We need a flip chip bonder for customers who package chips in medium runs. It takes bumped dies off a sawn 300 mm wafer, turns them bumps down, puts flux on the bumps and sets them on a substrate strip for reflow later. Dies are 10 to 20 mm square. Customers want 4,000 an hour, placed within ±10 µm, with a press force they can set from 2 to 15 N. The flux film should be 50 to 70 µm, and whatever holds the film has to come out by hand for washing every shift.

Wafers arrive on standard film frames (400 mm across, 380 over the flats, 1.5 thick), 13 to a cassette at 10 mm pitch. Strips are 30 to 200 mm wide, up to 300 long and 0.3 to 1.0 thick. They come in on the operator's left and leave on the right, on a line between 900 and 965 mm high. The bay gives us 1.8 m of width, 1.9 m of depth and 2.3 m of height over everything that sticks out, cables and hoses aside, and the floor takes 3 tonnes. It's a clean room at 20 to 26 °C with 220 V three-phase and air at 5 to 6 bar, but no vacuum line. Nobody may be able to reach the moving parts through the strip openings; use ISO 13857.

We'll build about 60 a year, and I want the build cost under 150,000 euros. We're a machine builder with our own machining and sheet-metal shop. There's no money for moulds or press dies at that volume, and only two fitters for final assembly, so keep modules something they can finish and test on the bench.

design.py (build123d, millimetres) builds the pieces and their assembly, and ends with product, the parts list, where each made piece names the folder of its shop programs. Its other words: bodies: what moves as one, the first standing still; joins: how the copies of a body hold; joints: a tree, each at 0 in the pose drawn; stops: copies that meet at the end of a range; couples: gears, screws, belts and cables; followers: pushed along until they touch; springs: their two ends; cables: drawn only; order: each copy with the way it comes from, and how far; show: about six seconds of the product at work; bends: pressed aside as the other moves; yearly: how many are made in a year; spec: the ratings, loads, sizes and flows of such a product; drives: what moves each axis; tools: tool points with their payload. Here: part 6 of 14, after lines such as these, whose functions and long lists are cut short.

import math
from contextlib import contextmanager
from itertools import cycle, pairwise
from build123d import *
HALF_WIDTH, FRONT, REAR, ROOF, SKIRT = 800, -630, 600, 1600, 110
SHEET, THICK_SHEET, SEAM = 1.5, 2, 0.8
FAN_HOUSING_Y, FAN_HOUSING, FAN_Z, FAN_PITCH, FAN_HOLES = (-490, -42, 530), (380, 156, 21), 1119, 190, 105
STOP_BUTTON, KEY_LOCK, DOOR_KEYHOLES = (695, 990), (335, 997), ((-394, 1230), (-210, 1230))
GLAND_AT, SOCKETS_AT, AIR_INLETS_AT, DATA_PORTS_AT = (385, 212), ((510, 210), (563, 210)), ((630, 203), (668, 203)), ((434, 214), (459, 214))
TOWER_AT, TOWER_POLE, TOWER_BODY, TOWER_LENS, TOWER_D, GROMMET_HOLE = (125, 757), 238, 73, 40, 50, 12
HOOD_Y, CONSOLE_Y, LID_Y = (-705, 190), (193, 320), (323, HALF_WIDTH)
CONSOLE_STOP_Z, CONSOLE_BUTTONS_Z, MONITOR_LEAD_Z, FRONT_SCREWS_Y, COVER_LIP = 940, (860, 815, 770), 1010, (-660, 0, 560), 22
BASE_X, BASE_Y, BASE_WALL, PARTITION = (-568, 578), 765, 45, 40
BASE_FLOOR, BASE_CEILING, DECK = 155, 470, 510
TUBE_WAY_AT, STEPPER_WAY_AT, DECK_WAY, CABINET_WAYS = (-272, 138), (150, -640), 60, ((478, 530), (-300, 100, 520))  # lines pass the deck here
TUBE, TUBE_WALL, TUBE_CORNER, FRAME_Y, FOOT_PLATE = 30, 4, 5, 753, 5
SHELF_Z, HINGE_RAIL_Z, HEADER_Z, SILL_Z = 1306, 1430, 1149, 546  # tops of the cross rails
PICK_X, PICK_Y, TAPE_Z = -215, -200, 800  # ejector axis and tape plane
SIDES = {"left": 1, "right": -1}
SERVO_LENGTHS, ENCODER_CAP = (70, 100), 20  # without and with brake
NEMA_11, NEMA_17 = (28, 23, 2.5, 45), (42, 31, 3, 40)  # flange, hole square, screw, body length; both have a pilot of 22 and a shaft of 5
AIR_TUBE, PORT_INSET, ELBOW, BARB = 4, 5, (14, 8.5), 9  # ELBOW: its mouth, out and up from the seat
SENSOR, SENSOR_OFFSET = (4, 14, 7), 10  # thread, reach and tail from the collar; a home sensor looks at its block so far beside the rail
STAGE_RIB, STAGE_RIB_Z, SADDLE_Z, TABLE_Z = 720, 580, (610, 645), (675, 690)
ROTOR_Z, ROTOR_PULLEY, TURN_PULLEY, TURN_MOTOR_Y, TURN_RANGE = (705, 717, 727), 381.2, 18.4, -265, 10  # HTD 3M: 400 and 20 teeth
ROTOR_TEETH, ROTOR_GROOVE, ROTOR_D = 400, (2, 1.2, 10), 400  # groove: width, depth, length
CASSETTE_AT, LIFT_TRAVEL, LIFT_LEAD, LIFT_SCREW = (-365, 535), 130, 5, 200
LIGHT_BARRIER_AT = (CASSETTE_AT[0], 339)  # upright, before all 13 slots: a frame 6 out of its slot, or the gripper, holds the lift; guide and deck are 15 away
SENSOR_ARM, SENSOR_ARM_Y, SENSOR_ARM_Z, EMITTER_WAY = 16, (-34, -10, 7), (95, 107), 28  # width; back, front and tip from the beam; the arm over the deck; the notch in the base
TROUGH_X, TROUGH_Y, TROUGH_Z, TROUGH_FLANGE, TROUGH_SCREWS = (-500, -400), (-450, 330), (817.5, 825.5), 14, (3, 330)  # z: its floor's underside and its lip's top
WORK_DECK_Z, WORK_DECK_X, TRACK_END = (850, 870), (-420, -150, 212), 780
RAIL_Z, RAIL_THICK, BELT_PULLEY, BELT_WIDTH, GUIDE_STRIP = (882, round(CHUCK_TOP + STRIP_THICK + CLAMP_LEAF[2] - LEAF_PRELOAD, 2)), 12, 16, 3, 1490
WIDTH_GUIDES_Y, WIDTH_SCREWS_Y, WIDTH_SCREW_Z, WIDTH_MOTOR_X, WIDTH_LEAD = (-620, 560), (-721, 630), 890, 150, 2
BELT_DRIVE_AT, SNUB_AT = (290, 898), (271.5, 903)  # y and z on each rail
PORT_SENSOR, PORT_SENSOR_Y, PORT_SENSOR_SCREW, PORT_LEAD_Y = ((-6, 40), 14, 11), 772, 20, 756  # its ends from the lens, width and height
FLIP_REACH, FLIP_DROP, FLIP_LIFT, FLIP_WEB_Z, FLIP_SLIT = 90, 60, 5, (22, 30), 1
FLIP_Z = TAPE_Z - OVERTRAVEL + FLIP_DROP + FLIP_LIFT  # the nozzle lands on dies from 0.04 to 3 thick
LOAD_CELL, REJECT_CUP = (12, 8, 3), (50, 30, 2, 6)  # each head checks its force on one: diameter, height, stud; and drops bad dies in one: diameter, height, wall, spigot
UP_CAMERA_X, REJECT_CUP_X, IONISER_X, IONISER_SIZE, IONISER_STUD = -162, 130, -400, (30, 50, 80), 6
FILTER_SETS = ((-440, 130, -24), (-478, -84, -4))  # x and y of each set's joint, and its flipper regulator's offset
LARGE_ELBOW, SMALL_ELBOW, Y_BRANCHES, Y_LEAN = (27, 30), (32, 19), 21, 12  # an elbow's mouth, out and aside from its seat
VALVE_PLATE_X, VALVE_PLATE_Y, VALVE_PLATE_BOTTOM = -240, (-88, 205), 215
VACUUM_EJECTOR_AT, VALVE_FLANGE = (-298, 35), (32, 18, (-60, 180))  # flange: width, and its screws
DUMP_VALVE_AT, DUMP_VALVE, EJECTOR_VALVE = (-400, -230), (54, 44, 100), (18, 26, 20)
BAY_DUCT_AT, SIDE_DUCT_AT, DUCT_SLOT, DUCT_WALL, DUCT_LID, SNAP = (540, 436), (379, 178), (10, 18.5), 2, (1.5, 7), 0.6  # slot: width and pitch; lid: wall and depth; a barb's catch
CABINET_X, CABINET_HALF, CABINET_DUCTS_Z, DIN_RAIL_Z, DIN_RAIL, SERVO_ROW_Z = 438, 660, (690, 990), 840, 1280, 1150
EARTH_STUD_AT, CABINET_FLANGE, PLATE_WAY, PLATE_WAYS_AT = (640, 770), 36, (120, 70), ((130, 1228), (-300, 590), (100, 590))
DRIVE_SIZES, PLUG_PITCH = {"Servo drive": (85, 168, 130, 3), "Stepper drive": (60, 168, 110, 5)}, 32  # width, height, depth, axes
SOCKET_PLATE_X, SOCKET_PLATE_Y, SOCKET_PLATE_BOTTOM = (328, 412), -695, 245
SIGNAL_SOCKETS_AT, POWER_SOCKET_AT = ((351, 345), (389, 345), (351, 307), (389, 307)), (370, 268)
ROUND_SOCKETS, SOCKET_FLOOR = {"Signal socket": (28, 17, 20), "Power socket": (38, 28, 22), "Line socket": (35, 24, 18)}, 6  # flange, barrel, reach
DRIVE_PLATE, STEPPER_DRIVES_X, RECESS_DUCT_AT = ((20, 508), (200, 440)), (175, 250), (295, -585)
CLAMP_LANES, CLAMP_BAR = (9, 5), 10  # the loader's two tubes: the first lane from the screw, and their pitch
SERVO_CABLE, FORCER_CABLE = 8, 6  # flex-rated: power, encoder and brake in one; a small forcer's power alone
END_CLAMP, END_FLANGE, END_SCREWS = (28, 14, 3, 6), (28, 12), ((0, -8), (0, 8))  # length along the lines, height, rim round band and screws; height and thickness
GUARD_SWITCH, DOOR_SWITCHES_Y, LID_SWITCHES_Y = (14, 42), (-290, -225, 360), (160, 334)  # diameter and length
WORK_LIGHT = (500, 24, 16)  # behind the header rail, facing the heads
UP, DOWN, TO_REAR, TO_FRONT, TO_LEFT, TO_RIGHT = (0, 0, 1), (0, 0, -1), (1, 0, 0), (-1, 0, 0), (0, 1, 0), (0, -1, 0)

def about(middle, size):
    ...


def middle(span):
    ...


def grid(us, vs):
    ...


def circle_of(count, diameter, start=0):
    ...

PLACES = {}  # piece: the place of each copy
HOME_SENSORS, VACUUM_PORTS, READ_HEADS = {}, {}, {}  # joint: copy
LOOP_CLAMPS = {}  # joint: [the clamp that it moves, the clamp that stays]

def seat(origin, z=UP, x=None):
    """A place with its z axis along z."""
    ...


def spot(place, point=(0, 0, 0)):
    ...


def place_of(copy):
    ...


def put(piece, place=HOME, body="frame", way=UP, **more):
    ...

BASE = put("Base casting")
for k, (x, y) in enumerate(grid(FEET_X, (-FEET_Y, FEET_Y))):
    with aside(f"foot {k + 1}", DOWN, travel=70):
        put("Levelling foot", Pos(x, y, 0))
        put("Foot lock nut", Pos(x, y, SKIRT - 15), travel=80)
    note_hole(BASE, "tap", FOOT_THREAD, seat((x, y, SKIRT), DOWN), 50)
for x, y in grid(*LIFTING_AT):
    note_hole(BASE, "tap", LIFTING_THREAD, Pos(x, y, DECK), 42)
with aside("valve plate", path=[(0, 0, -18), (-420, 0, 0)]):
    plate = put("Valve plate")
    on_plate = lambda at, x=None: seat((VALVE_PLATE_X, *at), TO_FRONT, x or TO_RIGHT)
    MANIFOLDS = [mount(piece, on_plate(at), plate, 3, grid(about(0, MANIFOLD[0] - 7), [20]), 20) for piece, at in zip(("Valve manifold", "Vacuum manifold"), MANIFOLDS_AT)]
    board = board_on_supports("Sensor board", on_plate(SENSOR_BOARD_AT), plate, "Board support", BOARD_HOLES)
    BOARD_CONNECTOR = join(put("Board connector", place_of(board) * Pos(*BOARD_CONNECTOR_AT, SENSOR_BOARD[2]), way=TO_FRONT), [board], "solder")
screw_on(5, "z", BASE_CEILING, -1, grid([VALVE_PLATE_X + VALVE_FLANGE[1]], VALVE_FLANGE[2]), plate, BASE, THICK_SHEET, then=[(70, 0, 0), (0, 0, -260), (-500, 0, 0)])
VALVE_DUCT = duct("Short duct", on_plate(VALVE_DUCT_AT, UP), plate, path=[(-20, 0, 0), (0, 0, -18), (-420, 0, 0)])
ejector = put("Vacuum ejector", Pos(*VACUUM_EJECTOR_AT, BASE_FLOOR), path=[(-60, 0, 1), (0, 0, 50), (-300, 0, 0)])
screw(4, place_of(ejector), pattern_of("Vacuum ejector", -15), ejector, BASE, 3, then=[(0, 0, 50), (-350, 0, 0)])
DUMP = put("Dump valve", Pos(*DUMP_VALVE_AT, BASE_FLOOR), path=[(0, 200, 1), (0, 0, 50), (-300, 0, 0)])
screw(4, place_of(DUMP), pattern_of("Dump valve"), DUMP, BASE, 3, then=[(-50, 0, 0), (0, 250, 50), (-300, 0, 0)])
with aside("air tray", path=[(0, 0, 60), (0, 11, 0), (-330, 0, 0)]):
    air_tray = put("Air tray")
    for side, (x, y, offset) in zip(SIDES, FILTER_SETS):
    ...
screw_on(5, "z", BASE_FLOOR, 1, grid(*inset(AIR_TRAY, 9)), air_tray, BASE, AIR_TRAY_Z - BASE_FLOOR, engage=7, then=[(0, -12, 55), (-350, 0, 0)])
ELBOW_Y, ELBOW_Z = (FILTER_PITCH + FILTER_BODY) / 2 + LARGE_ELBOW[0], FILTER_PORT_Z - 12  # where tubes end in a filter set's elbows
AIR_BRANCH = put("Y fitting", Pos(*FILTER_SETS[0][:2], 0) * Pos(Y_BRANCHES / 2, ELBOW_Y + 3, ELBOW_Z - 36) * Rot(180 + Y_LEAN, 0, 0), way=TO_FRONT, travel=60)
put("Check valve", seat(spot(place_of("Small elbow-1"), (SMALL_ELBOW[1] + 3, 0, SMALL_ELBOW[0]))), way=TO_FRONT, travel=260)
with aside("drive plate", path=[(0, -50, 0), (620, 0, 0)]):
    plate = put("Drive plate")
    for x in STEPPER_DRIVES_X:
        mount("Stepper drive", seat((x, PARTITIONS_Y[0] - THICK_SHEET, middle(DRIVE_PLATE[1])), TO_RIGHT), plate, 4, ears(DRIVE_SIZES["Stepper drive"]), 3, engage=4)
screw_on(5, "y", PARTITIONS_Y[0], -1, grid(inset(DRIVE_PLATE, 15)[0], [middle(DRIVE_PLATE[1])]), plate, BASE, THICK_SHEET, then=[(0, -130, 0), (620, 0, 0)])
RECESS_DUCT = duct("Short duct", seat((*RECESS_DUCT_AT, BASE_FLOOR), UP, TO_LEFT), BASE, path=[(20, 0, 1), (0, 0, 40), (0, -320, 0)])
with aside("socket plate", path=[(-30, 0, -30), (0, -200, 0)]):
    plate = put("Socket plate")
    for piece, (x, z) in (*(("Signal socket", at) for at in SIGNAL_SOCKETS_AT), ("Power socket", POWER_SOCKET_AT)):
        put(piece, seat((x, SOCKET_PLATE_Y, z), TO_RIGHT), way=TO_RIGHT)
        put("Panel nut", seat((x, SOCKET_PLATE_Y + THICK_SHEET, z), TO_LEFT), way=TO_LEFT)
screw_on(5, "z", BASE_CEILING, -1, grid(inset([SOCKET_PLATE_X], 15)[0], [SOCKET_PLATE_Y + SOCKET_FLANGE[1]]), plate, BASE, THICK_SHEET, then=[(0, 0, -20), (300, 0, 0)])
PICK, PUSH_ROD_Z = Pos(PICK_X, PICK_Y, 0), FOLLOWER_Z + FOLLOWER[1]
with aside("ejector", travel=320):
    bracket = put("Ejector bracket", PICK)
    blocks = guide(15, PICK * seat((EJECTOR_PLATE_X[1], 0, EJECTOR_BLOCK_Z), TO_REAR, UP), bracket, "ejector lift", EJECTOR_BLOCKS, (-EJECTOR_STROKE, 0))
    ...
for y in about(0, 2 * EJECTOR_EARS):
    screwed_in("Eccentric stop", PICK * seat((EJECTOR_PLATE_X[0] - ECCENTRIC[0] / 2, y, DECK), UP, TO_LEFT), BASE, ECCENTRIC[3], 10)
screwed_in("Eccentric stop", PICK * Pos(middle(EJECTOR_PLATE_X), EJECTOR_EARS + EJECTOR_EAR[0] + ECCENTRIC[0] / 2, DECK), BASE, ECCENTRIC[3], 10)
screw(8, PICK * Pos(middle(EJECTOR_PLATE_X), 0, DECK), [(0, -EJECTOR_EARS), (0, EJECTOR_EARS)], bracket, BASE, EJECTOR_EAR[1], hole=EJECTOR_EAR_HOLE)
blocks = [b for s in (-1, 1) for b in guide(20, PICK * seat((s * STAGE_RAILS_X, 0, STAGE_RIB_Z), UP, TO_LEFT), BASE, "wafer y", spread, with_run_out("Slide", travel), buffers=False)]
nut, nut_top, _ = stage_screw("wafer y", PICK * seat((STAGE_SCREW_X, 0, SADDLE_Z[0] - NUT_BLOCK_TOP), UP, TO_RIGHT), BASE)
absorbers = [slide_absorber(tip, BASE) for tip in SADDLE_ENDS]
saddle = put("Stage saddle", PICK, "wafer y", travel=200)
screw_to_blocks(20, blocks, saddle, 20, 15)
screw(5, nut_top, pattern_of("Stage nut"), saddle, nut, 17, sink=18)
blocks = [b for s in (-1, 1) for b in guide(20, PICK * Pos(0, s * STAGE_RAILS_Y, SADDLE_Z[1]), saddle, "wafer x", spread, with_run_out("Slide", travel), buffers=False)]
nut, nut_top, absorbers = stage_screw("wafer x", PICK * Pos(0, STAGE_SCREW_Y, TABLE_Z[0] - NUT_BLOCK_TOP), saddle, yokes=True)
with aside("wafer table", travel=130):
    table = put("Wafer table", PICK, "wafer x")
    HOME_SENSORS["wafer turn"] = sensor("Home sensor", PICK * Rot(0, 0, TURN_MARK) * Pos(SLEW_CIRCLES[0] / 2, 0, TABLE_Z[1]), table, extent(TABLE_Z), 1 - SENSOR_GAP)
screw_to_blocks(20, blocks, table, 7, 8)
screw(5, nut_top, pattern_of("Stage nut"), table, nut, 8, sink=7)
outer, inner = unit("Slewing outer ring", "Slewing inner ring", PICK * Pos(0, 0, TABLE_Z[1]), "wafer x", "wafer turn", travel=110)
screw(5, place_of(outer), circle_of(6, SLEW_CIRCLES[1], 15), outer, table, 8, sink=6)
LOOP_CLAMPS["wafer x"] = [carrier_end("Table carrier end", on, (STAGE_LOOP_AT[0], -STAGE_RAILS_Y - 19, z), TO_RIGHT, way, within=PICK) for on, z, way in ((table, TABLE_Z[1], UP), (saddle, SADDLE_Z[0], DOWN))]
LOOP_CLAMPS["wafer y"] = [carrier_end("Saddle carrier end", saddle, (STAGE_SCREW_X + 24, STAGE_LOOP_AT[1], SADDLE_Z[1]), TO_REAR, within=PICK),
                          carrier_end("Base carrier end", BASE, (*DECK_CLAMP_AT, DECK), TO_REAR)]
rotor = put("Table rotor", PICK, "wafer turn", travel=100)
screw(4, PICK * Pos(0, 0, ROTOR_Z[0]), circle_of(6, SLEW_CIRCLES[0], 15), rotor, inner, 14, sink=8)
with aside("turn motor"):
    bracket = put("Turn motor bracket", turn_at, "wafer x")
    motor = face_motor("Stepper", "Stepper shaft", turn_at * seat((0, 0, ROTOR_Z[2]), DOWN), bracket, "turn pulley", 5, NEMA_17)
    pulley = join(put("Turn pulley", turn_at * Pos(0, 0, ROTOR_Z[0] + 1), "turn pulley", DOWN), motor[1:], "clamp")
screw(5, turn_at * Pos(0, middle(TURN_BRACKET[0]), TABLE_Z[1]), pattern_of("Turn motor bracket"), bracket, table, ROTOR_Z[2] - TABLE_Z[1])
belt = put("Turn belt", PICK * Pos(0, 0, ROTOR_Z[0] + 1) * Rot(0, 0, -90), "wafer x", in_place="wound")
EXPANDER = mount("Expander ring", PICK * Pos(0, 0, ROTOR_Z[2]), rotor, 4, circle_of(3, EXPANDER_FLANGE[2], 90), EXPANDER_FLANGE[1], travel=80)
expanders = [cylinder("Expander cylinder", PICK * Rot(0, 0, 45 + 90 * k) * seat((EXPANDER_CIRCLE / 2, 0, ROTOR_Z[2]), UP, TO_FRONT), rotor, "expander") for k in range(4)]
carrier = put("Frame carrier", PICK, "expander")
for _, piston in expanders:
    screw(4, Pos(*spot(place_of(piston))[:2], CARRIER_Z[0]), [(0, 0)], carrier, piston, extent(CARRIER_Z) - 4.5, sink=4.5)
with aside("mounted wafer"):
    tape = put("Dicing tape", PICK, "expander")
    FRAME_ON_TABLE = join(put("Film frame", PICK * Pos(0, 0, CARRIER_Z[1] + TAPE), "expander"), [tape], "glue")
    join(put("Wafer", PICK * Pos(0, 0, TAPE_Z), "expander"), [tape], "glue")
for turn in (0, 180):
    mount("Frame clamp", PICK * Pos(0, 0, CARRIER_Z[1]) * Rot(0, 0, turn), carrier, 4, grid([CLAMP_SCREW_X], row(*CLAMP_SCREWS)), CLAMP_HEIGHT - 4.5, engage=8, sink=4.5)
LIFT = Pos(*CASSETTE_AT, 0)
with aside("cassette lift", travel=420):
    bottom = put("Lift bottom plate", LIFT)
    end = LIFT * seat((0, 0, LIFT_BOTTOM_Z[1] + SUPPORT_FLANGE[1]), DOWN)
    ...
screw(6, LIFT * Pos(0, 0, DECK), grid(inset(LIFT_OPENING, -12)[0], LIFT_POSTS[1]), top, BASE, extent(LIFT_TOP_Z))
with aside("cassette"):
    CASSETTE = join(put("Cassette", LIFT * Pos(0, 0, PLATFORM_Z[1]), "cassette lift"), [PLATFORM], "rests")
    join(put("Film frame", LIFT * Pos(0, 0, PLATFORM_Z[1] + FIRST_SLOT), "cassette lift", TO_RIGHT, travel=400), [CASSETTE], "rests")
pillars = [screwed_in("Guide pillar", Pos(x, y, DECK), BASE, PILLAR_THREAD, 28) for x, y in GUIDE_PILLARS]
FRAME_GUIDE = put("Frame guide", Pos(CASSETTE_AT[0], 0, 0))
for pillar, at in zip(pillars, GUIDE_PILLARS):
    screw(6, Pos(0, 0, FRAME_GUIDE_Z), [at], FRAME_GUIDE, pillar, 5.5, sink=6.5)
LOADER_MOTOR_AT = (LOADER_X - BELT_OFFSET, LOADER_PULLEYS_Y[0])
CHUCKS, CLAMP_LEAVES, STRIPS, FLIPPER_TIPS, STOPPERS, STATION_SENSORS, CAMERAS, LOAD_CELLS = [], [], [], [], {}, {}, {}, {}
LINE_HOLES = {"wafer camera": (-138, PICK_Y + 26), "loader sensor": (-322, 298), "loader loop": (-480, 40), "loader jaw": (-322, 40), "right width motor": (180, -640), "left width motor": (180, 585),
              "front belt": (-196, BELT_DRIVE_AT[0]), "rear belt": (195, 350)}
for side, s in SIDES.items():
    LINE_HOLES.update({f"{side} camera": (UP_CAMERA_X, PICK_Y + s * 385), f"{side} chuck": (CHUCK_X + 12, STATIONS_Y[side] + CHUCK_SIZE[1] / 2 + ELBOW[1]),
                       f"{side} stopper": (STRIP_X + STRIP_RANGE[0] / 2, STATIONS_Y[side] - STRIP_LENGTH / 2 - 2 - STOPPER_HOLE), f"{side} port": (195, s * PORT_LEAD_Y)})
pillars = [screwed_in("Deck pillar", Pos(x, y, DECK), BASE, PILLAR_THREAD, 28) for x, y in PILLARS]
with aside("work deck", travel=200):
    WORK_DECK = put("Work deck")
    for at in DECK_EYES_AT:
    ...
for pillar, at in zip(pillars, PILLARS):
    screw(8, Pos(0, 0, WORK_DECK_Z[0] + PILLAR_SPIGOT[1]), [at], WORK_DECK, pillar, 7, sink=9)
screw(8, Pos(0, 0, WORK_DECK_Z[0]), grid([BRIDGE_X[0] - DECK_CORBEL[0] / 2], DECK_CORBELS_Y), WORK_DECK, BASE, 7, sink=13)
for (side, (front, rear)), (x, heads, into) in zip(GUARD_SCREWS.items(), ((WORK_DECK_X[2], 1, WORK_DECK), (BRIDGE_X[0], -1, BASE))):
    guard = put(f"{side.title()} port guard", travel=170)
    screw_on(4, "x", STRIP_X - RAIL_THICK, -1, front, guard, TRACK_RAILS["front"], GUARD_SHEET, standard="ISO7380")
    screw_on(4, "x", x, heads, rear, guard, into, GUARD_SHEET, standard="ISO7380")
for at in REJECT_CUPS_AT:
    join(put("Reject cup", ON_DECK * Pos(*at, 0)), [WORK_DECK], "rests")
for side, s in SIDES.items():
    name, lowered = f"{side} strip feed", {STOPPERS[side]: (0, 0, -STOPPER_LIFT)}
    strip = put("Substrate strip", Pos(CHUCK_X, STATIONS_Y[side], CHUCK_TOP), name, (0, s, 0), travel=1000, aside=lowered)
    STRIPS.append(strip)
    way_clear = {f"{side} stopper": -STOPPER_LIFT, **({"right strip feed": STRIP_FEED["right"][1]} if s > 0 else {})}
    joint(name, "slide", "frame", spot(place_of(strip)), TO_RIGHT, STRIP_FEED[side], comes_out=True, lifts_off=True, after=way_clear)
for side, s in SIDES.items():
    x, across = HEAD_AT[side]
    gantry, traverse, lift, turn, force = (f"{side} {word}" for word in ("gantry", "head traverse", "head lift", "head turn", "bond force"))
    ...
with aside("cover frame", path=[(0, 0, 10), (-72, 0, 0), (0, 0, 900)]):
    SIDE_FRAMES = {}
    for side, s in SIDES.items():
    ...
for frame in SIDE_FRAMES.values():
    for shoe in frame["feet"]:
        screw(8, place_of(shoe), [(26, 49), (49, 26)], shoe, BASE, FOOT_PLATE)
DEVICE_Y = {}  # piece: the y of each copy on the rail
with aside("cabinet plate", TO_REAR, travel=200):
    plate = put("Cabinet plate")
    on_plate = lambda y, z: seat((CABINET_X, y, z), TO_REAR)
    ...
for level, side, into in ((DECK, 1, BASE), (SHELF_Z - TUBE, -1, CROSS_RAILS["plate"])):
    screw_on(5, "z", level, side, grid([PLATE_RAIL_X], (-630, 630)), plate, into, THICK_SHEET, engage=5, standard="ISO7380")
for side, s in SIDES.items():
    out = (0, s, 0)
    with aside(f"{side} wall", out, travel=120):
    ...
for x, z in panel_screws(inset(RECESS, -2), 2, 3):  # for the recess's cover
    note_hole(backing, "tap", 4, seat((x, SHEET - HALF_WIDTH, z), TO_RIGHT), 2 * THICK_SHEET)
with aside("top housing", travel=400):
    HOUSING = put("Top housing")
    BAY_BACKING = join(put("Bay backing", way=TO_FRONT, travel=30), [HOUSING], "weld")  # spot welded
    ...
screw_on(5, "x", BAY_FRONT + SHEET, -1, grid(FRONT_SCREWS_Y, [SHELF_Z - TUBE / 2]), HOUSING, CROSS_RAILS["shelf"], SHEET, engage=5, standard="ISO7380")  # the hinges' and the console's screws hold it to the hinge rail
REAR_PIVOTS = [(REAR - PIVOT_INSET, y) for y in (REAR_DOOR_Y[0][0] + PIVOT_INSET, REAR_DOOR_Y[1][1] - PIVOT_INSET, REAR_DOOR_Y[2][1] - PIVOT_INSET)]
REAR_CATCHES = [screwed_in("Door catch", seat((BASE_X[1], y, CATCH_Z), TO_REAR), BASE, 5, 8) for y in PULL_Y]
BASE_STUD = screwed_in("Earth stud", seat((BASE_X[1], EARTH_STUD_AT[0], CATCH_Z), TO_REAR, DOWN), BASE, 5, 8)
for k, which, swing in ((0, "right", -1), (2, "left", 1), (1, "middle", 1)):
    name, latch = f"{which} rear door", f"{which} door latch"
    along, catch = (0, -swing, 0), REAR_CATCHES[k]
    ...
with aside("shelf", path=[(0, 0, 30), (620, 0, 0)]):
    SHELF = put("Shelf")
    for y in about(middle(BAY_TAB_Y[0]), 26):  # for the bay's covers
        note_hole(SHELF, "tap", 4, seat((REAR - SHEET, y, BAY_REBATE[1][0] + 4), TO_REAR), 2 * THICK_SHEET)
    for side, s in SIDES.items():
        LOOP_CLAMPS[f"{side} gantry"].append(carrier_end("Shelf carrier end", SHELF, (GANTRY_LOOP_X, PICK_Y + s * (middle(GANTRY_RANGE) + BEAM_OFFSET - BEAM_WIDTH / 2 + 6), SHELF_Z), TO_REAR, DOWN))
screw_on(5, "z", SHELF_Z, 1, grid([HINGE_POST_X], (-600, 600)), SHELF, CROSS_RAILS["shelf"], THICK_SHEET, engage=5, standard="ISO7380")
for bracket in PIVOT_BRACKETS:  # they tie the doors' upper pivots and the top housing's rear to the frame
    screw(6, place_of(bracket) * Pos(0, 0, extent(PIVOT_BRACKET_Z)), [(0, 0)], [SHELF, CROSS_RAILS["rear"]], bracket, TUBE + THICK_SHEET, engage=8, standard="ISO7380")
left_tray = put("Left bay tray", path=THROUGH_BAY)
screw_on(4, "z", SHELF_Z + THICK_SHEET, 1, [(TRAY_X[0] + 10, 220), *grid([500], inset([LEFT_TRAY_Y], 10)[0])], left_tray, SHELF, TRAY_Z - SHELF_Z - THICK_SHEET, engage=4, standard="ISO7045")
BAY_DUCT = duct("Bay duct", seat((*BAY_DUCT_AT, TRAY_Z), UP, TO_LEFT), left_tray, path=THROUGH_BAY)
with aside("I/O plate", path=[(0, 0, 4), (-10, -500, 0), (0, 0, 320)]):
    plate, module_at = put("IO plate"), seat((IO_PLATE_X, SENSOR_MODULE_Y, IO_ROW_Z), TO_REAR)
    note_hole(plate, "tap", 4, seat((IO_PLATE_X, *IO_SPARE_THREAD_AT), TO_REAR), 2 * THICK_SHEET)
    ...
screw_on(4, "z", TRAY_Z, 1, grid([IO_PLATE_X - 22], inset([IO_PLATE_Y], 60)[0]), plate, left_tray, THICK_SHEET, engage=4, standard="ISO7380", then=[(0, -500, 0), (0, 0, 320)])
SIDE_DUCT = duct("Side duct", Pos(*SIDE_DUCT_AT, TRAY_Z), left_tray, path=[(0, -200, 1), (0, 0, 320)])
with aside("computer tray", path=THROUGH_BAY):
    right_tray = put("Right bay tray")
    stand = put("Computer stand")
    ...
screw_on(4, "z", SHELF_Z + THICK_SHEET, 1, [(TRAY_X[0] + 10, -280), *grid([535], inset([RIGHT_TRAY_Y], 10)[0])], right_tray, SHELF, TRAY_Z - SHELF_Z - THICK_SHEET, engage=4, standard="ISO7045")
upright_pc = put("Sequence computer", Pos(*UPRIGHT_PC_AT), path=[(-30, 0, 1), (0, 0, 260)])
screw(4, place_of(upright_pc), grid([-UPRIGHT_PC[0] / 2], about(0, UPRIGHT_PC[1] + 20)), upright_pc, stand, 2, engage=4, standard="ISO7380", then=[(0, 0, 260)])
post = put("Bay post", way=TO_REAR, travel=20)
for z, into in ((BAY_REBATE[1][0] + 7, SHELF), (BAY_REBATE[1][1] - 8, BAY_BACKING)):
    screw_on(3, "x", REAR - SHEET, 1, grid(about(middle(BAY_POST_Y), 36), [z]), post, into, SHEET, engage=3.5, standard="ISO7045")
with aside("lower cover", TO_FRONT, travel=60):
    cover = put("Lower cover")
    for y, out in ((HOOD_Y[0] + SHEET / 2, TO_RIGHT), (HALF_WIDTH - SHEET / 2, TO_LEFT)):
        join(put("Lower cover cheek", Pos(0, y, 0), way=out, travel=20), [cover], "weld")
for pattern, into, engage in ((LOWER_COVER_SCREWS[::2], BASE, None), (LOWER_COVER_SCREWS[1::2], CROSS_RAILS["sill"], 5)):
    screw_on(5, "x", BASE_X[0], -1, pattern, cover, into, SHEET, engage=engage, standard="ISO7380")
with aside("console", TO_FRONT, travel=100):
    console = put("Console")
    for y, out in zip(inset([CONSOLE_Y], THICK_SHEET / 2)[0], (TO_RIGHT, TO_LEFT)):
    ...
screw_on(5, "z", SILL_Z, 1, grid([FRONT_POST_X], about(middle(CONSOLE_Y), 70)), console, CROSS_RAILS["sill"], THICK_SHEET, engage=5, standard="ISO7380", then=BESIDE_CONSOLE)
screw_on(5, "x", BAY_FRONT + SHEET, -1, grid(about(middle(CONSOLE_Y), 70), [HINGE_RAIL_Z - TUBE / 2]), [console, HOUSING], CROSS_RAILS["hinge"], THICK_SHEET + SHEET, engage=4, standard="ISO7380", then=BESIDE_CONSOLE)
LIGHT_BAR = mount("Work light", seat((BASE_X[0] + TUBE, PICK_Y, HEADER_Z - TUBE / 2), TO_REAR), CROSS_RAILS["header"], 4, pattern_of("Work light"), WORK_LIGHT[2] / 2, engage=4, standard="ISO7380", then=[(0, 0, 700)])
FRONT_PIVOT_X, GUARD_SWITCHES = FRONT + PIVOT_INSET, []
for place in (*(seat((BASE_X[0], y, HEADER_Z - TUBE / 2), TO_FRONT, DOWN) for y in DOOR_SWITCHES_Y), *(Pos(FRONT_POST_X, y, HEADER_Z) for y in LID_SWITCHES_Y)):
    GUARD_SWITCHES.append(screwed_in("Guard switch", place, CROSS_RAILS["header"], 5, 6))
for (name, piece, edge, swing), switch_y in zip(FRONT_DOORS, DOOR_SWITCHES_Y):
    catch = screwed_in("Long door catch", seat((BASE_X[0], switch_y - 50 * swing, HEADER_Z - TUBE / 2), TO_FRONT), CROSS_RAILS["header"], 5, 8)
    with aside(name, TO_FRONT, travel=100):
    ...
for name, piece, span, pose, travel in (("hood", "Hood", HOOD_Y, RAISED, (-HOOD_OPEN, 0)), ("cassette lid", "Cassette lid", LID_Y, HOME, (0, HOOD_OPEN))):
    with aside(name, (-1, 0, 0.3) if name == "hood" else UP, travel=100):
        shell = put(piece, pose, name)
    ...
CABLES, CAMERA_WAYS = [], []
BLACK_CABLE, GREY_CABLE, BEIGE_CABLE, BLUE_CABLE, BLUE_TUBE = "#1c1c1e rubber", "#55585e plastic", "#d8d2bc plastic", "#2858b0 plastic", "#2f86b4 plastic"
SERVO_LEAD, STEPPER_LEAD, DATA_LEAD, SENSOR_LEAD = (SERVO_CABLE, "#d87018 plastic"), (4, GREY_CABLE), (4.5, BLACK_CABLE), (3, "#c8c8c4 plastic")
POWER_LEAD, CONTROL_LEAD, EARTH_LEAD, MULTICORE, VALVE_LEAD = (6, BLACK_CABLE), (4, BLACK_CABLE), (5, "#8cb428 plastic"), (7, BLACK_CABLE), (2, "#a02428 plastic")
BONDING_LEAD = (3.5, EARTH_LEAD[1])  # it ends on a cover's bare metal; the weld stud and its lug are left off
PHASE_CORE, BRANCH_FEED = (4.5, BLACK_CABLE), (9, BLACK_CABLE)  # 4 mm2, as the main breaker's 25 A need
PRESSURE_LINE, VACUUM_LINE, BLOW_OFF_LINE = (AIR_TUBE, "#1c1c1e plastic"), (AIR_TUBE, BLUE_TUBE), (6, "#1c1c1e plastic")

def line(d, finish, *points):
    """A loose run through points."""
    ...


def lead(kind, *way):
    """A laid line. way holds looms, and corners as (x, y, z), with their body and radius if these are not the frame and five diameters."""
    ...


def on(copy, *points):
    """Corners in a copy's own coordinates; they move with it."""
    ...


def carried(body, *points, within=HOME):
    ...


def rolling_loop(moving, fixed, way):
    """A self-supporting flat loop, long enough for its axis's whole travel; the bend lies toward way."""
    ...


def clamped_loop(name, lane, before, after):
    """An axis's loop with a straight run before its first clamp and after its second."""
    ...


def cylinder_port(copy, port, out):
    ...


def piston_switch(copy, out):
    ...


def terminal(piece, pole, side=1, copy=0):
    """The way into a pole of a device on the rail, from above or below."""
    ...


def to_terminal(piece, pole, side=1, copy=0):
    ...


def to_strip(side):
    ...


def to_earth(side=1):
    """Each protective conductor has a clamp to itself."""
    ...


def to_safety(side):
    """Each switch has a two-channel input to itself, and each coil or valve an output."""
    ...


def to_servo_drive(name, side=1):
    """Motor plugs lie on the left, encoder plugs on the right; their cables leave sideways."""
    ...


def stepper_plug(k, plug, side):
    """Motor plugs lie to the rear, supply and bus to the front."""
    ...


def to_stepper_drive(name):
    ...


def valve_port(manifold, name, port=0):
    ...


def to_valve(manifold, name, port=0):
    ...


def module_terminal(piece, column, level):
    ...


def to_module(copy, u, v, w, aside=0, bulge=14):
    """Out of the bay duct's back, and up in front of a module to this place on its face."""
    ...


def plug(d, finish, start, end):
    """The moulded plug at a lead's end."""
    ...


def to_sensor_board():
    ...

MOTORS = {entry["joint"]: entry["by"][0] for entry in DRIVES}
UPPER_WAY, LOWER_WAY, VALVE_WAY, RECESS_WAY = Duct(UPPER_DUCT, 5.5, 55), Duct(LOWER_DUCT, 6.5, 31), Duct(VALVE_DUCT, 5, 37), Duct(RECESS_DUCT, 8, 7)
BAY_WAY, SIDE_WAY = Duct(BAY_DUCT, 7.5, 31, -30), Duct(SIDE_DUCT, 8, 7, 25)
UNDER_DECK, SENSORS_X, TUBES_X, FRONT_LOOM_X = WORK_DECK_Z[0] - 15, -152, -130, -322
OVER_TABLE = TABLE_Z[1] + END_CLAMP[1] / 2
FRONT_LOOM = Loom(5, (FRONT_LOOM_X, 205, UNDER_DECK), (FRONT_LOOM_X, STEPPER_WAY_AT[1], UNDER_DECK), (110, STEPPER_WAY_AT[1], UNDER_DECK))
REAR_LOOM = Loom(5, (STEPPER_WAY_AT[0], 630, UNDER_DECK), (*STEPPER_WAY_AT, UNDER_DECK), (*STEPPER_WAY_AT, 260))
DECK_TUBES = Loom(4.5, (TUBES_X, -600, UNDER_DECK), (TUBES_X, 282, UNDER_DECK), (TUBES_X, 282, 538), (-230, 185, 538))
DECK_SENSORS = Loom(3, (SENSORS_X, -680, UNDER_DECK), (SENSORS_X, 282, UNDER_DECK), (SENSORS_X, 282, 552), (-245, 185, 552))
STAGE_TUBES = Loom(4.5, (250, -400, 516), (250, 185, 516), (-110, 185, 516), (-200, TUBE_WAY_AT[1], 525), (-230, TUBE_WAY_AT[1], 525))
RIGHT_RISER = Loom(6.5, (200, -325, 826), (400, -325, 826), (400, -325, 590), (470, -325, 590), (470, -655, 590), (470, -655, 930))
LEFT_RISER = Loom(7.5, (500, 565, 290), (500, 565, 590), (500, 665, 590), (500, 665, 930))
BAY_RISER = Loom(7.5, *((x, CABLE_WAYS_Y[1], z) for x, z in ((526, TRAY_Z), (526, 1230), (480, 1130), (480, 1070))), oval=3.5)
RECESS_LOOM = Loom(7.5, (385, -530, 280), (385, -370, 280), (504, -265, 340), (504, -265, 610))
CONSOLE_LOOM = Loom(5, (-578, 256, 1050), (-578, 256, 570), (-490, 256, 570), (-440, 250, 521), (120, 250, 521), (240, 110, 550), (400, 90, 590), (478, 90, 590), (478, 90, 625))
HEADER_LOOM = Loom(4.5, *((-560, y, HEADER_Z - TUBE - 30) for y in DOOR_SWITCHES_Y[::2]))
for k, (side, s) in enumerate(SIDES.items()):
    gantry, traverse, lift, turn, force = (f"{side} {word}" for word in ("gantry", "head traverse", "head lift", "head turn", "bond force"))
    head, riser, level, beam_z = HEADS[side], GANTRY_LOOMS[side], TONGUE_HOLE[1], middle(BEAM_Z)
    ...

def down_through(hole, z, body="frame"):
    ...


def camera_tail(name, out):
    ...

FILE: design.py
def sensor_tail(copy, out=15):
    return on(copy, (0, 0, SENSOR[2]), (0, 0, SENSOR[2] + out))


def motor_tail(name, length, out=24):
    return on(MOTORS[name], (0, 0, -length), (0, 0, -length - out))


for side, s in SIDES.items():
    chuck, stopper, flux, flipper, lift = (f"{side} {word}" for word in ("chuck", "stopper", "flux slide", "flipper", "flipper lift"))
    across = lambda *points: [(x, PICK_Y + s * y, *more) for x, y, *more in points]
    for port in (0, 1):
        start = cylinder_port(MOTORS[chuck], port, 17)
        lead(PRESSURE_LINE, *start, (start[1][0], start[1][1] + 45 + 6 * port, 826), DECK_TUBES, *to_valve(0, chuck, port))
        start = cylinder_port(MOTORS[stopper], port, 13 + 5 * port)
        lead(PRESSURE_LINE, start[0], (*start[1], 12), (*start[1][:2], UNDER_DECK), DECK_TUBES, *to_valve(0, stopper, port))
    lead(SENSOR_LEAD, *piston_switch(MOTORS[chuck], 15), DECK_SENSORS, *to_sensor_board())
    lead(SENSOR_LEAD, *sensor_tail(STATION_SENSORS[side]), REAR_LOOM, RIGHT_RISER, *to_strip(1))
    start, (x, y), under_rail = piston_switch(MOTORS[stopper], 14), LINE_HOLES[stopper], WORK_DECK_Z[1] + 4  # the rear rail passes over this lead
    lead(SENSOR_LEAD, *start, (start[1][0], y, under_rail), *((x + AIR_TUBE, y, z) for z in (under_rail, UNDER_DECK)), DECK_SENSORS, *to_sensor_board())
    start, (x, y) = on(LOAD_CELLS[side], *((LOAD_CELL[0] / 2 + out, 0, 3) for out in (0, 6))), LINE_HOLES[f"{side} camera"]
    lead(SENSOR_LEAD, *start, *((start[1][0], at, WORK_DECK_Z[1] + 8) for at in (start[1][1], y)), *((x - 4.5, y, z) for z in (WORK_DECK_Z[1] + 8, UNDER_DECK)), REAR_LOOM, RIGHT_RISER, *to_strip(1))
    start = on(VACUUM_PORTS[chuck], (4, 0, ELBOW[1]))
    lead(VACUUM_LINE, *start, *down_through(chuck, start[0][2], chuck), DECK_TUBES, *to_valve(1, chuck))
    lead(VACUUM_LINE, *on(VACUUM_PORTS[flipper], (0, 0, 4), (0, 0, 30)), *across((-198, 85, 910, flipper, 40), (-175, 42, 890, "frame", 40), (-170, 50, 826)), DECK_TUBES, *to_valve(1, flipper))
    lead(SERVO_LEAD, *across((-290, FLIP_REACH + 19, FLIP_Z, lift), (-290, 150, FLIP_Z, lift), (FRONT_LOOM_X, 175, FLIP_Z)), FRONT_LOOM, REAR_LOOM, RIGHT_RISER, *to_servo_drive(flipper))
    lead(STEPPER_LEAD, *across((-300, FLIP_REACH + 14, 980), (-300, 135, 980), (FRONT_LOOM_X, 135, 900)), FRONT_LOOM, *to_stepper_drive(lift))
    lead(SENSOR_LEAD, *sensor_tail(HOME_SENSORS[lift]), *across((-370, 125, 939), (-305, 190, 900), (-305, 190, UNDER_DECK), (-305, 220, UNDER_DECK)), DECK_SENSORS, *to_sensor_board())
    lead(STEPPER_LEAD, *on(MOTORS[flux], (-NEMA_11[0] / 2, 0, -32), (-35, 0, -32)), FRONT_LOOM, *to_stepper_drive(flux))
    lead(SENSOR_LEAD, *sensor_tail(HOME_SENSORS[flux]), DECK_SENSORS, *to_sensor_board())
    start = camera_tail(f"{side} camera", 0)[:1]
    CAMERA_WAYS.append([*start, *down_through(f"{side} camera", start[0][2]), REAR_LOOM, RIGHT_RISER, UPPER_WAY])
start = camera_tail("wafer camera", 24)
CAMERA_WAYS.append([*start, (-138, PICK_Y, start[1][2]), (-138, PICK_Y, 935), *down_through("wafer camera", 895), REAR_LOOM, RIGHT_RISER, UPPER_WAY])
start = sensor_tail(HOME_SENSORS["conveyor width"])
lead(SENSOR_LEAD, *start, (SENSORS_X + 12, *start[1][1:3]), DECK_SENSORS, *to_sensor_board())
for side, copy in PORT_SENSORS.items():
    start, y = on(copy, *((PORT_SENSOR[0][1] + out, 0, 2) for out in (0, 15))), SIDES[side] * PORT_LEAD_Y
    lead((3, BLACK_CABLE), *start, *((x, y, start[0][2]) for x in (-20, 150)), *down_through(f"{side} port", WORK_DECK_Z[1] + 5), (SENSORS_X + 12, y, UNDER_DECK), DECK_SENSORS, *to_sensor_board())
start, (x, y) = motor_tail("front belt pulley", NEMA_11[3]), LINE_HOLES["rear belt"]
lead(STEPPER_LEAD, start[0], *down_through("front belt", BELT_DRIVE_AT[1]), (TUBES_X, y, UNDER_DECK), *to_stepper_drive("front belt"))
start = motor_tail("rear belt pulley", NEMA_11[3])  # its slack lies in a bight on the deck
lead(STEPPER_LEAD, *start, (start[1][0], y + 150, RAIL_Z[0], "conveyor width", 54), (x, y + 150, RAIL_Z[0], "frame", 54), *down_through("rear belt", RAIL_Z[0]), *to_stepper_drive("rear belt"))
for (side, s), y in zip(SIDES.items(), WIDTH_SCREWS_Y[::-1]):
    hole = f"{side} width motor"
    lead(STEPPER_LEAD, (LINE_HOLES[hole][0], y - s * NEMA_11[0] / 2, WIDTH_SCREW_Z), *down_through(hole, WIDTH_SCREW_Z), *to_stepper_drive(f"{side} width"))
lead(STEPPER_LEAD, *((x, LOADER_MOTOR_AT[1], 893) for x in (LOADER_MOTOR_AT[0] + NEMA_11[0] / 2, FRONT_LOOM_X)), FRONT_LOOM, *to_stepper_drive("loader"))
start = sensor_tail(HOME_SENSORS["loader"])
lead(SENSOR_LEAD, *start, *down_through("loader sensor", start[1][2]), DECK_SENSORS, *to_sensor_board())
for port in (0, 1):
    start, (moving, fixed) = cylinder_port(MOTORS["loader jaw"], port, 20), (on(clamp, (CLAMP_LANES[0] + lane * CLAMP_LANES[1], 0, CLAMP_BAR / 2))[0] for clamp, lane in zip(LOOP_CLAMPS["loader"], (port, 1 - port)))
    beyond = [(x, y - 16, z, body) for x, y, z, body in (moving, fixed)]
    in_trough = [(x, y - 34, TROUGH_Z[0] + SHEET + AIR_TUBE / 2, body) for x, y, _, body in beyond]  # the loop lies on the trough's floor
    over_deck = WORK_DECK_Z[1] + 12 + 5 * port
    lead(PRESSURE_LINE, *start, (start[1][0], start[1][1] - 18, *moving[2:]), (moving[0], moving[1] + 25, *moving[2:]), beyond[0], *rolling_loop(*in_trough, TO_RIGHT), beyond[1], (fixed[0], fixed[1] + 10, fixed[2]),
         *((*LINE_HOLES["loader loop"], z, "frame", 3 * AIR_TUBE) for z in (fixed[2] - 10, over_deck)), *down_through("loader jaw", over_deck), DECK_TUBES, *to_valve(0, "loader jaw", port))
start = on(IONISER, *((0, IONISER_SIZE[1] / 2 + out, 20) for out in (0, 200)))
lead(CONTROL_LEAD, *start, *down_through("loader jaw", start[0][2]), FRONT_LOOM, REAR_LOOM, RIGHT_RISER, *to_strip(1))

# Wafer stage, ejector and cassette lift
def round_the_table(z, first, last):
    return carried("wafer turn", *((*circle_of(1, ROTOR_D - 6, turn)[0], z, 100) for turn in range(first, last + 1, 15)), within=PICK)


def off_the_table(lane):
    """Through both loops of the stage."""
    first, second = clamped_loop("wafer x", lane, 40, 40), clamped_loop("wafer y", 1 + lane, 58 + 5 * lane, 55 - 5 * lane)
    return [*first, *((x, y, SADDLE_Z[1] + END_CLAMP[1] / 2, "wafer y") for x, y in ((-150, first[-1][1]), (140, second[0][1]))), *second]


for port in (0, 1):  # the tees at the cylinders' ports are left off
    mouths = [cylinder_port(copy, port, 20) for copy, _ in expanders]
    z = mouths[0][0][2] + 2 - 2 * port
    for k in range(3):
        lead(PRESSURE_LINE, *mouths[k], *round_the_table(z, 60 + 90 * k, 120 + 90 * k), *mouths[k + 1][::-1])
    lead(PRESSURE_LINE, *mouths[3], *round_the_table(z, 300, 300), *carried("wafer x", (-110, -470, z + 8, 40), (-150, -458 - 5 * port, OVER_TABLE)), *off_the_table(2 + port), STAGE_TUBES, *to_valve(0, "expander", port))
start = piston_switch(expanders[3][0], 25)
lead(SENSOR_LEAD, *start, *carried("wafer x", (-110, -478, start[0][2], 40), (-150, -468, OVER_TABLE)), *off_the_table(4), STAGE_TUBES, *to_sensor_board())
start = sensor_tail(HOME_SENSORS["wafer turn"], 10)
lead(SENSOR_LEAD, *start, *carried("wafer x", (2, *start[1][1:3]), (2, start[1][1], OVER_TABLE), (2, -453, OVER_TABLE)), *off_the_table(1), STAGE_TUBES, *to_sensor_board())
lead(STEPPER_LEAD, *carried("wafer x", *((x, -468, ROTOR_Z[2] + 31) for x in (PICK_X + NEMA_17[0] / 2, -165)), (-165, -448, OVER_TABLE)), *off_the_table(0), (180, -600, 545), *to_stepper_drive("wafer turn"))
start = motor_tail("wafer x", SERVO_LENGTHS[0])
lead(SERVO_LEAD, *start, *carried("wafer y", *((x, y, start[1][2]) for x, y in ((start[1][0], -250), (132, -350), (132, -440)))), *clamped_loop("wafer y", 0, 50, 70), (400, -430, 530), (400, -370, 630), RIGHT_RISER, *to_servo_drive("wafer x"))
start = motor_tail("wafer y", SERVO_LENGTHS[0])
lead(SERVO_LEAD, *start, (400, *start[1][1:3]), (400, -370, 630), RIGHT_RISER, *to_servo_drive("wafer y"))
start = motor_tail("needle cam", SERVO_LENGTHS[0])
lead(SERVO_LEAD, *start, (*start[1][:2], 400, "ejector lift", 10 * SERVO_CABLE), (20, PICK_Y, 400, "ejector lift"), (330, PICK_Y, 330, "frame", 10 * SERVO_CABLE), (490, -345, 330), (490, -345, 560), RIGHT_RISER, *to_servo_drive("needle cam"))
start = on(VACUUM_PORTS["ejector lift"], (4, 0, ELBOW[1]), (29, 0, ELBOW[1]))
lead(VACUUM_LINE, start[0], (*start[1], 14), (*start[1][:2], 360, "ejector lift", 40), (start[1][0], -105, 360), (-310, -105, 360), *valve_port(1, "ejector lift"))
for port in (0, 1):
    start = cylinder_port(MOTORS["ejector lift"], port, 22)
    lead(PRESSURE_LINE, *start, (start[1][0], -105, 425 + 10 * port), (-310, -105, 425 + 10 * port), *valve_port(0, "ejector lift", port))
start = piston_switch(MOTORS["ejector lift"], 60)
lead(SENSOR_LEAD, *start, (start[0][0], TUBE_WAY_AT[1], start[0][2]), (start[0][0], TUBE_WAY_AT[1], VALVE_PLATE_BOTTOM - 15), *to_sensor_board())
start, y = sensor_tail(FRAME_RECEIVER), LIGHT_BARRIER_AT[1] + SENSOR_ARM_Y[0] - SENSOR_LEAD[0]
lead(SENSOR_LEAD, *start, *((start[1][0], y, z) for z in (start[1][2], 895)), *down_through("loader sensor", 895), DECK_SENSORS, *to_sensor_board())
lead(SENSOR_LEAD, *sensor_tail(FRAME_EMITTER, 250), *carried("frame", (180, LIGHT_BARRIER_AT[1] - CASSETTE_AT[1], 255), (260, 18, 255), within=LIFT), (480, 553, 255), LEFT_RISER, *to_strip(1))
lead(SERVO_LEAD, *carried("frame", (19, 0, 185), (180, 0, 185), (260, 30, 255), within=LIFT), (500, 565, 255), LEFT_RISER, *to_servo_drive("cassette lift"))

# Mains and the cabinet's wiring
MAINS_PLUG_AT, terminals_y = (1040, -120, 33), DEVICE_Y["Mains terminals"][0]
put("Mains plug", seat(MAINS_PLUG_AT, TO_RIGHT))
line(18, BLACK_CABLE, MAINS_PLUG_AT, (1038, -70, 31), (1000, 50, 12), (955, 160, 10), (880, 280, 10), (800, 360, 35), (750, 385, 130), (715, 385, 195), *((x, *GLAND_AT) for x in (675, 650, 580, 560)), (505, 420, 270), (505, 510, 440),
     (510, 540, 560), (540, terminals_y, 680), (505, terminals_y, 760), (CABINET_X + 23, terminals_y, DIN_RAIL_Z - 29))
lead(EARTH_LEAD, *terminal("Mains terminals", 3)[::-1], *to_earth())
start = terminal("Earth terminals", 1, -1)[::-1]
lead(EARTH_LEAD, start[0], (*start[0][:2], EARTH_STUD_AT[1]), *on(EARTH_STUD, (-45, 0, 6), (-14, 0, 6)))
lead(EARTH_LEAD, *on(BASE_STUD, (-14, 0, 6), (-150, 0, 6)), *on(EARTH_STUD, (0, 0, 110), (0, 0, 16)))
for phase in range(3):
    for source, load in ((("Mains terminals", phase), ("Main breaker", phase)), (("Main breaker", phase, -1), ("Mains filter", phase, -1)), (("Mains filter", phase), ("Contactor", 1 + phase)),
                         (("Contactor", 1 + phase, -1), ("Contactor", 1 + phase, -1, 1)), (("Contactor", 1 + phase, 1, 1), ("Drive breakers", 4 + phase))):
        lead(PHASE_CORE, *terminal(*source)[::-1], *to_terminal(*load))
for kind, source, load in ((BRANCH_FEED, ("Mains filter", 3), ("Branch breakers", 3)), (POWER_LEAD, ("Contactor", 0, -1), ("Contactor", 0, -1, 1)),
                           *((POWER_LEAD, ("Branch breakers", k, -1), ("Power supply", 2, -1, k)) for k in (0, 1)),
                           (POWER_LEAD, ("Power supply", 2), ("Contactor", 0)), (POWER_LEAD, ("Contactor", 0, 1, 1), ("Circuit protector", 1)), (POWER_LEAD, ("Circuit protector", 0, -1), ("Head drive", 4, -1)),
                           (MULTICORE, ("Circuit protector", 2, -1), ("Terminal strip", 47, -1)), (MULTICORE, ("Circuit protector", 6, -1), ("Terminal strip", 45, -1)),
                           (POWER_LEAD, ("Power supply", 2, 1, 1), ("Circuit protector", 6))):
    lead(kind, *terminal(*source)[::-1], *to_terminal(*load))
lead(CONTROL_LEAD, *terminal("Terminal strip", 43)[::-1], *to_safety(1))
for k, (pole, side) in grid((0, 1), ((4, 1), (5, -1))):  # each contactor's coil, and its mirror contact
    lead(CONTROL_LEAD, *terminal("Contactor", pole, side, k)[::-1], *to_safety(side))
for k, y in enumerate(SERVO_DRIVES_Y):
    underside = SERVO_ROW_Z - DRIVE_SIZES["Servo drive"][1] / 2
    lead(POWER_LEAD, (CABINET_X + 60, y, underside), *to_terminal("Drive breakers", k))
    lead(SENSOR_LEAD, (CABINET_X + 70, y + 20, underside), *to_safety(1))  # quick stop and safe torque off
for k in range(len(STEPPER_DRIVES_X)):
    start = stepper_plug(k, 0, -1)[::-1]
    lead(POWER_LEAD, *start, (start[1][0] - 15, -650 + 18 * k, 195), RECESS_WAY, (370, -560, 195), RECESS_LOOM, *to_strip(-1))
for x, z in (*SIGNAL_SOCKETS_AT, POWER_SOCKET_AT):
    lead(MULTICORE, (x, SOCKET_PLATE_Y + 16, z), (x, SOCKET_PLATE_Y + 50, z), RECESS_LOOM, *(to_strip(-1) if (x, z) in SIGNAL_SOCKETS_AT else to_terminal("Branch breakers", 2, -1)))

for piece, finish in (("Signal socket", "#8a3428 rubber"), ("Power socket", "#1c40c0 rubber")):  # each lead ends in its contact insert
    _, barrel, reach = ROUND_SOCKETS[piece]
    for place in PLACES[piece]:
        plug(barrel - 3, finish, *(spot(place, (0, 0, z)) for z in (SOCKET_FLOOR, reach - 2)))
for y, z in SOCKETS_AT:
    lead(MULTICORE, (REAR - 16, y, z), (500, y, z), LEFT_RISER, *to_strip(1))

# Each cover near mains has its own earth
for way, side in (([(545, HALF_WIDTH - SHEET, 1190), (545, 775, 1190), (500, 775, 1190), (500, 700, 1000)], 1), ([(545, SHEET - HALF_WIDTH, 1190), (545, -775, 1190), (500, -775, 1190), (500, -700, 1000)], 1),
                  ([(BASE_X[1] - TUBE, FRAME_Y, 1080), (520, FRAME_Y, 1080), (500, 700, 1000)], 1), ([(510, 560, SHELF_Z), (510, 560, 1070)], 1),
                  ([(480, 730, ROOF - SHEET), (480, 745, 1400), (BAY_DUCT_AT[0], 745, 1358), BAY_WAY, BAY_RISER], 1),
                  ([(REAR - SHEET, 480, 160), (585, 480, 160), (585, 480, 200), (500, 480, 200), LEFT_RISER], 1),
                  ([(FRONT + THICK_SHEET, middle(CONSOLE_Y), 720), (FRONT + 30, middle(CONSOLE_Y), 720), CONSOLE_LOOM], -1)):
    lead(BONDING_LEAD, *way, *to_earth(side))

# Fans, buttons, guard switches, work light and tower
for k, which in enumerate(("right", "middle", "left")):
    door, pivot_y = f"{which} rear door", REAR_PIVOTS[k][1]
    inward = math.copysign(1, FAN_HOUSING_Y[k] - pivot_y)
    loop = [(590, pivot_y + 40 * inward, 1035, door, 40), (510, pivot_y + 110 * inward, 1065, "frame", 40), (495, pivot_y + 200 * inward, 1062)]
    for y in about(FAN_HOUSING_Y[k], FAN_PITCH):
        lead(CONTROL_LEAD, (596, y, FAN_Z - 60, door), (591, y, 1035, door), *loop, *to_strip(1))
    lead(BONDING_LEAD, *carried(door, *((x, pivot_y + 130 * inward, 1022) for x in (REAR - SHEET, 588))), *loop, *to_earth())
    lead(CONTROL_LEAD, *on(REAR_CATCHES[k], (0, 5, 8), (0, 70, 8)), *to_safety(-1))
lead(CONTROL_LEAD, *carried(door, (REAR - 28, *STOP_BUTTON), (REAR - 46, *STOP_BUTTON), (REAR - 46, STOP_BUTTON[0], 1035)), *loop, *to_safety(1))
lead(CONTROL_LEAD, (FRONT + 28, middle(CONSOLE_Y), CONSOLE_STOP_Z), CONSOLE_LOOM, *to_safety(-1))
for z, end in zip(CONSOLE_BUTTONS_Z, (to_safety, to_strip, to_strip)):
    lead(CONTROL_LEAD, (FRONT + 30, middle(CONSOLE_Y), z), CONSOLE_LOOM, *end(-1))
for k, copy in enumerate(GUARD_SWITCHES):
    lead(CONTROL_LEAD, *on(copy, (GUARD_SWITCH[0] / 2, 0, 10), *([(17, 0, 10)] if k < len(DOOR_SWITCHES_Y) else [(27, 0, 10), (27, 0, -TUBE)])), HEADER_LOOM, CONSOLE_LOOM, *to_safety(-1))
start = on(LIGHT_BAR, *((WORK_LIGHT[0] / 2 + out, drop, WORK_LIGHT[2] / 4) for out, drop in ((0, 0), (25, 0), (25, -TUBE))))
lead(CONTROL_LEAD, *start, HEADER_LOOM, CONSOLE_LOOM, *to_strip(-1))
lead((6, GREY_CABLE), (*TOWER_AT, ROOF + TOWER_POLE), (*TOWER_AT, 1500), (220, 745, 1358), (BAY_DUCT_AT[0], 745, 1358), *to_module("Digital module-2", *module_terminal("Digital module", 5, 0)))

# Compressed air and vacuum
AIR_COUPLER_AT, SUPPLY_Y = (1060, 115, 11), seat((730, middle([y for y, _ in AIR_INLETS_AT]), 180), (43, 0, -25), TO_LEFT)
put("Y fitting", SUPPLY_Y)
for (y, z), u in zip(AIR_INLETS_AT, about(0, Y_BRANCHES)):
    line(12, "#e8c818 plastic", (REAR + 6, y, z), (REAR + 50, y, z + 1), spot(SUPPLY_Y, (u, 0, -25)), spot(SUPPLY_Y, (u, 0, 18)))
line(12, "#cfcbb0 plastic", *(spot(SUPPLY_Y, (0, 0, z)) for z in (27, 60, 100)), (900, 540, 50), (905, 400, 7), (825, 274, 26), (690, 280, 7), (625, 390, 7), (700, 500, 7), (862, 494, 7), (974, 315, 7), (950, 130, 32), (834, 19, 7), (690, 60, 7), (675, 200, 7), (790, 245, 7), (920, 195, 34), (1010, 140, 14), AIR_COUPLER_AT)
put("Air coupler", seat(AIR_COUPLER_AT, (50, -25, 0), UP))
(left_x, left_y, _), (right_x, right_y, _), (vacuum_x, vacuum_y) = *FILTER_SETS, VACUUM_EJECTOR_AT
manifold_x, vacuum_z = VALVE_PLATE_X - 10, BASE_FLOOR + 40
inlet, to_filter, to_ejector = ([spot(place_of(AIR_BRANCH), (u, 0, z)) for z in levels] for u, levels in ((0, (62, 54, 30)), (-Y_BRANCHES / 2, (18, 4, 0)), (Y_BRANCHES / 2, (18, 0, -20))))
line(12, "#34363a plastic", *to_filter, *((left_x, left_y + ELBOW_Y, ELBOW_Z - z) for z in (16, 0)))
line(12, BLUE_TUBE, (REAR - 6, *AIR_INLETS_AT[1]), (550, *AIR_INLETS_AT[1]), (470, 655, 205), (100, 460, 235), (-120, 375, 240), (-295, 345, 250), (-335, 305, 238), (-352, 262, 215), (-370, 248, 182), (-395, 246, 172), *inlet)
line(12, BLUE_TUBE, *to_ejector, (-385, 222, 315), (-340, 230, 285), (-312, 205, 222), (vacuum_x, 140, vacuum_z), *((vacuum_x, vacuum_y + y, vacuum_z) for y in (60, 30)))
lead((12, BLUE_TUBE), (vacuum_x, vacuum_y - 30, vacuum_z), (vacuum_x, -125, vacuum_z), (manifold_x, -125, 316), (manifold_x, -55, 316))
line(12, BLUE_TUBE, (REAR - 6, *AIR_INLETS_AT[0]), (480, 620, 205), (270, 400, 212), (200, 220, 220), (-30, 130, 232), (-250, 125, 190), (-350, 90, 180), (-440, 20, 182), (-478, 3, 215), (right_x, right_y + ELBOW_Y, ELBOW_Z - 35), (right_x, right_y + ELBOW_Y, ELBOW_Z))
line(12, BLUE_TUBE, (left_x, left_y - ELBOW_Y, ELBOW_Z), (left_x, left_y - ELBOW_Y, ELBOW_Z - 50), (-420, 48, 202), (-360, 55, 215), (-325, 85, 320), (-275, 95, 420), (manifold_x, 72, 436), (manifold_x, 48, 436))
dump_in, dump_out = ([spot(place_of(DUMP), (s * (DUMP_VALVE[0] / 2 + out), 0, vacuum_z - BASE_FLOOR)) for out in (-15, 15)] for s in (-1, 1))
line(12, BLACK_CABLE, *((right_x, right_y - ELBOW_Y, ELBOW_Z - z) for z in (0, 20)), (right_x - 4, right_y - ELBOW_Y - 22, ELBOW_Z - 68), *dump_in[::-1])
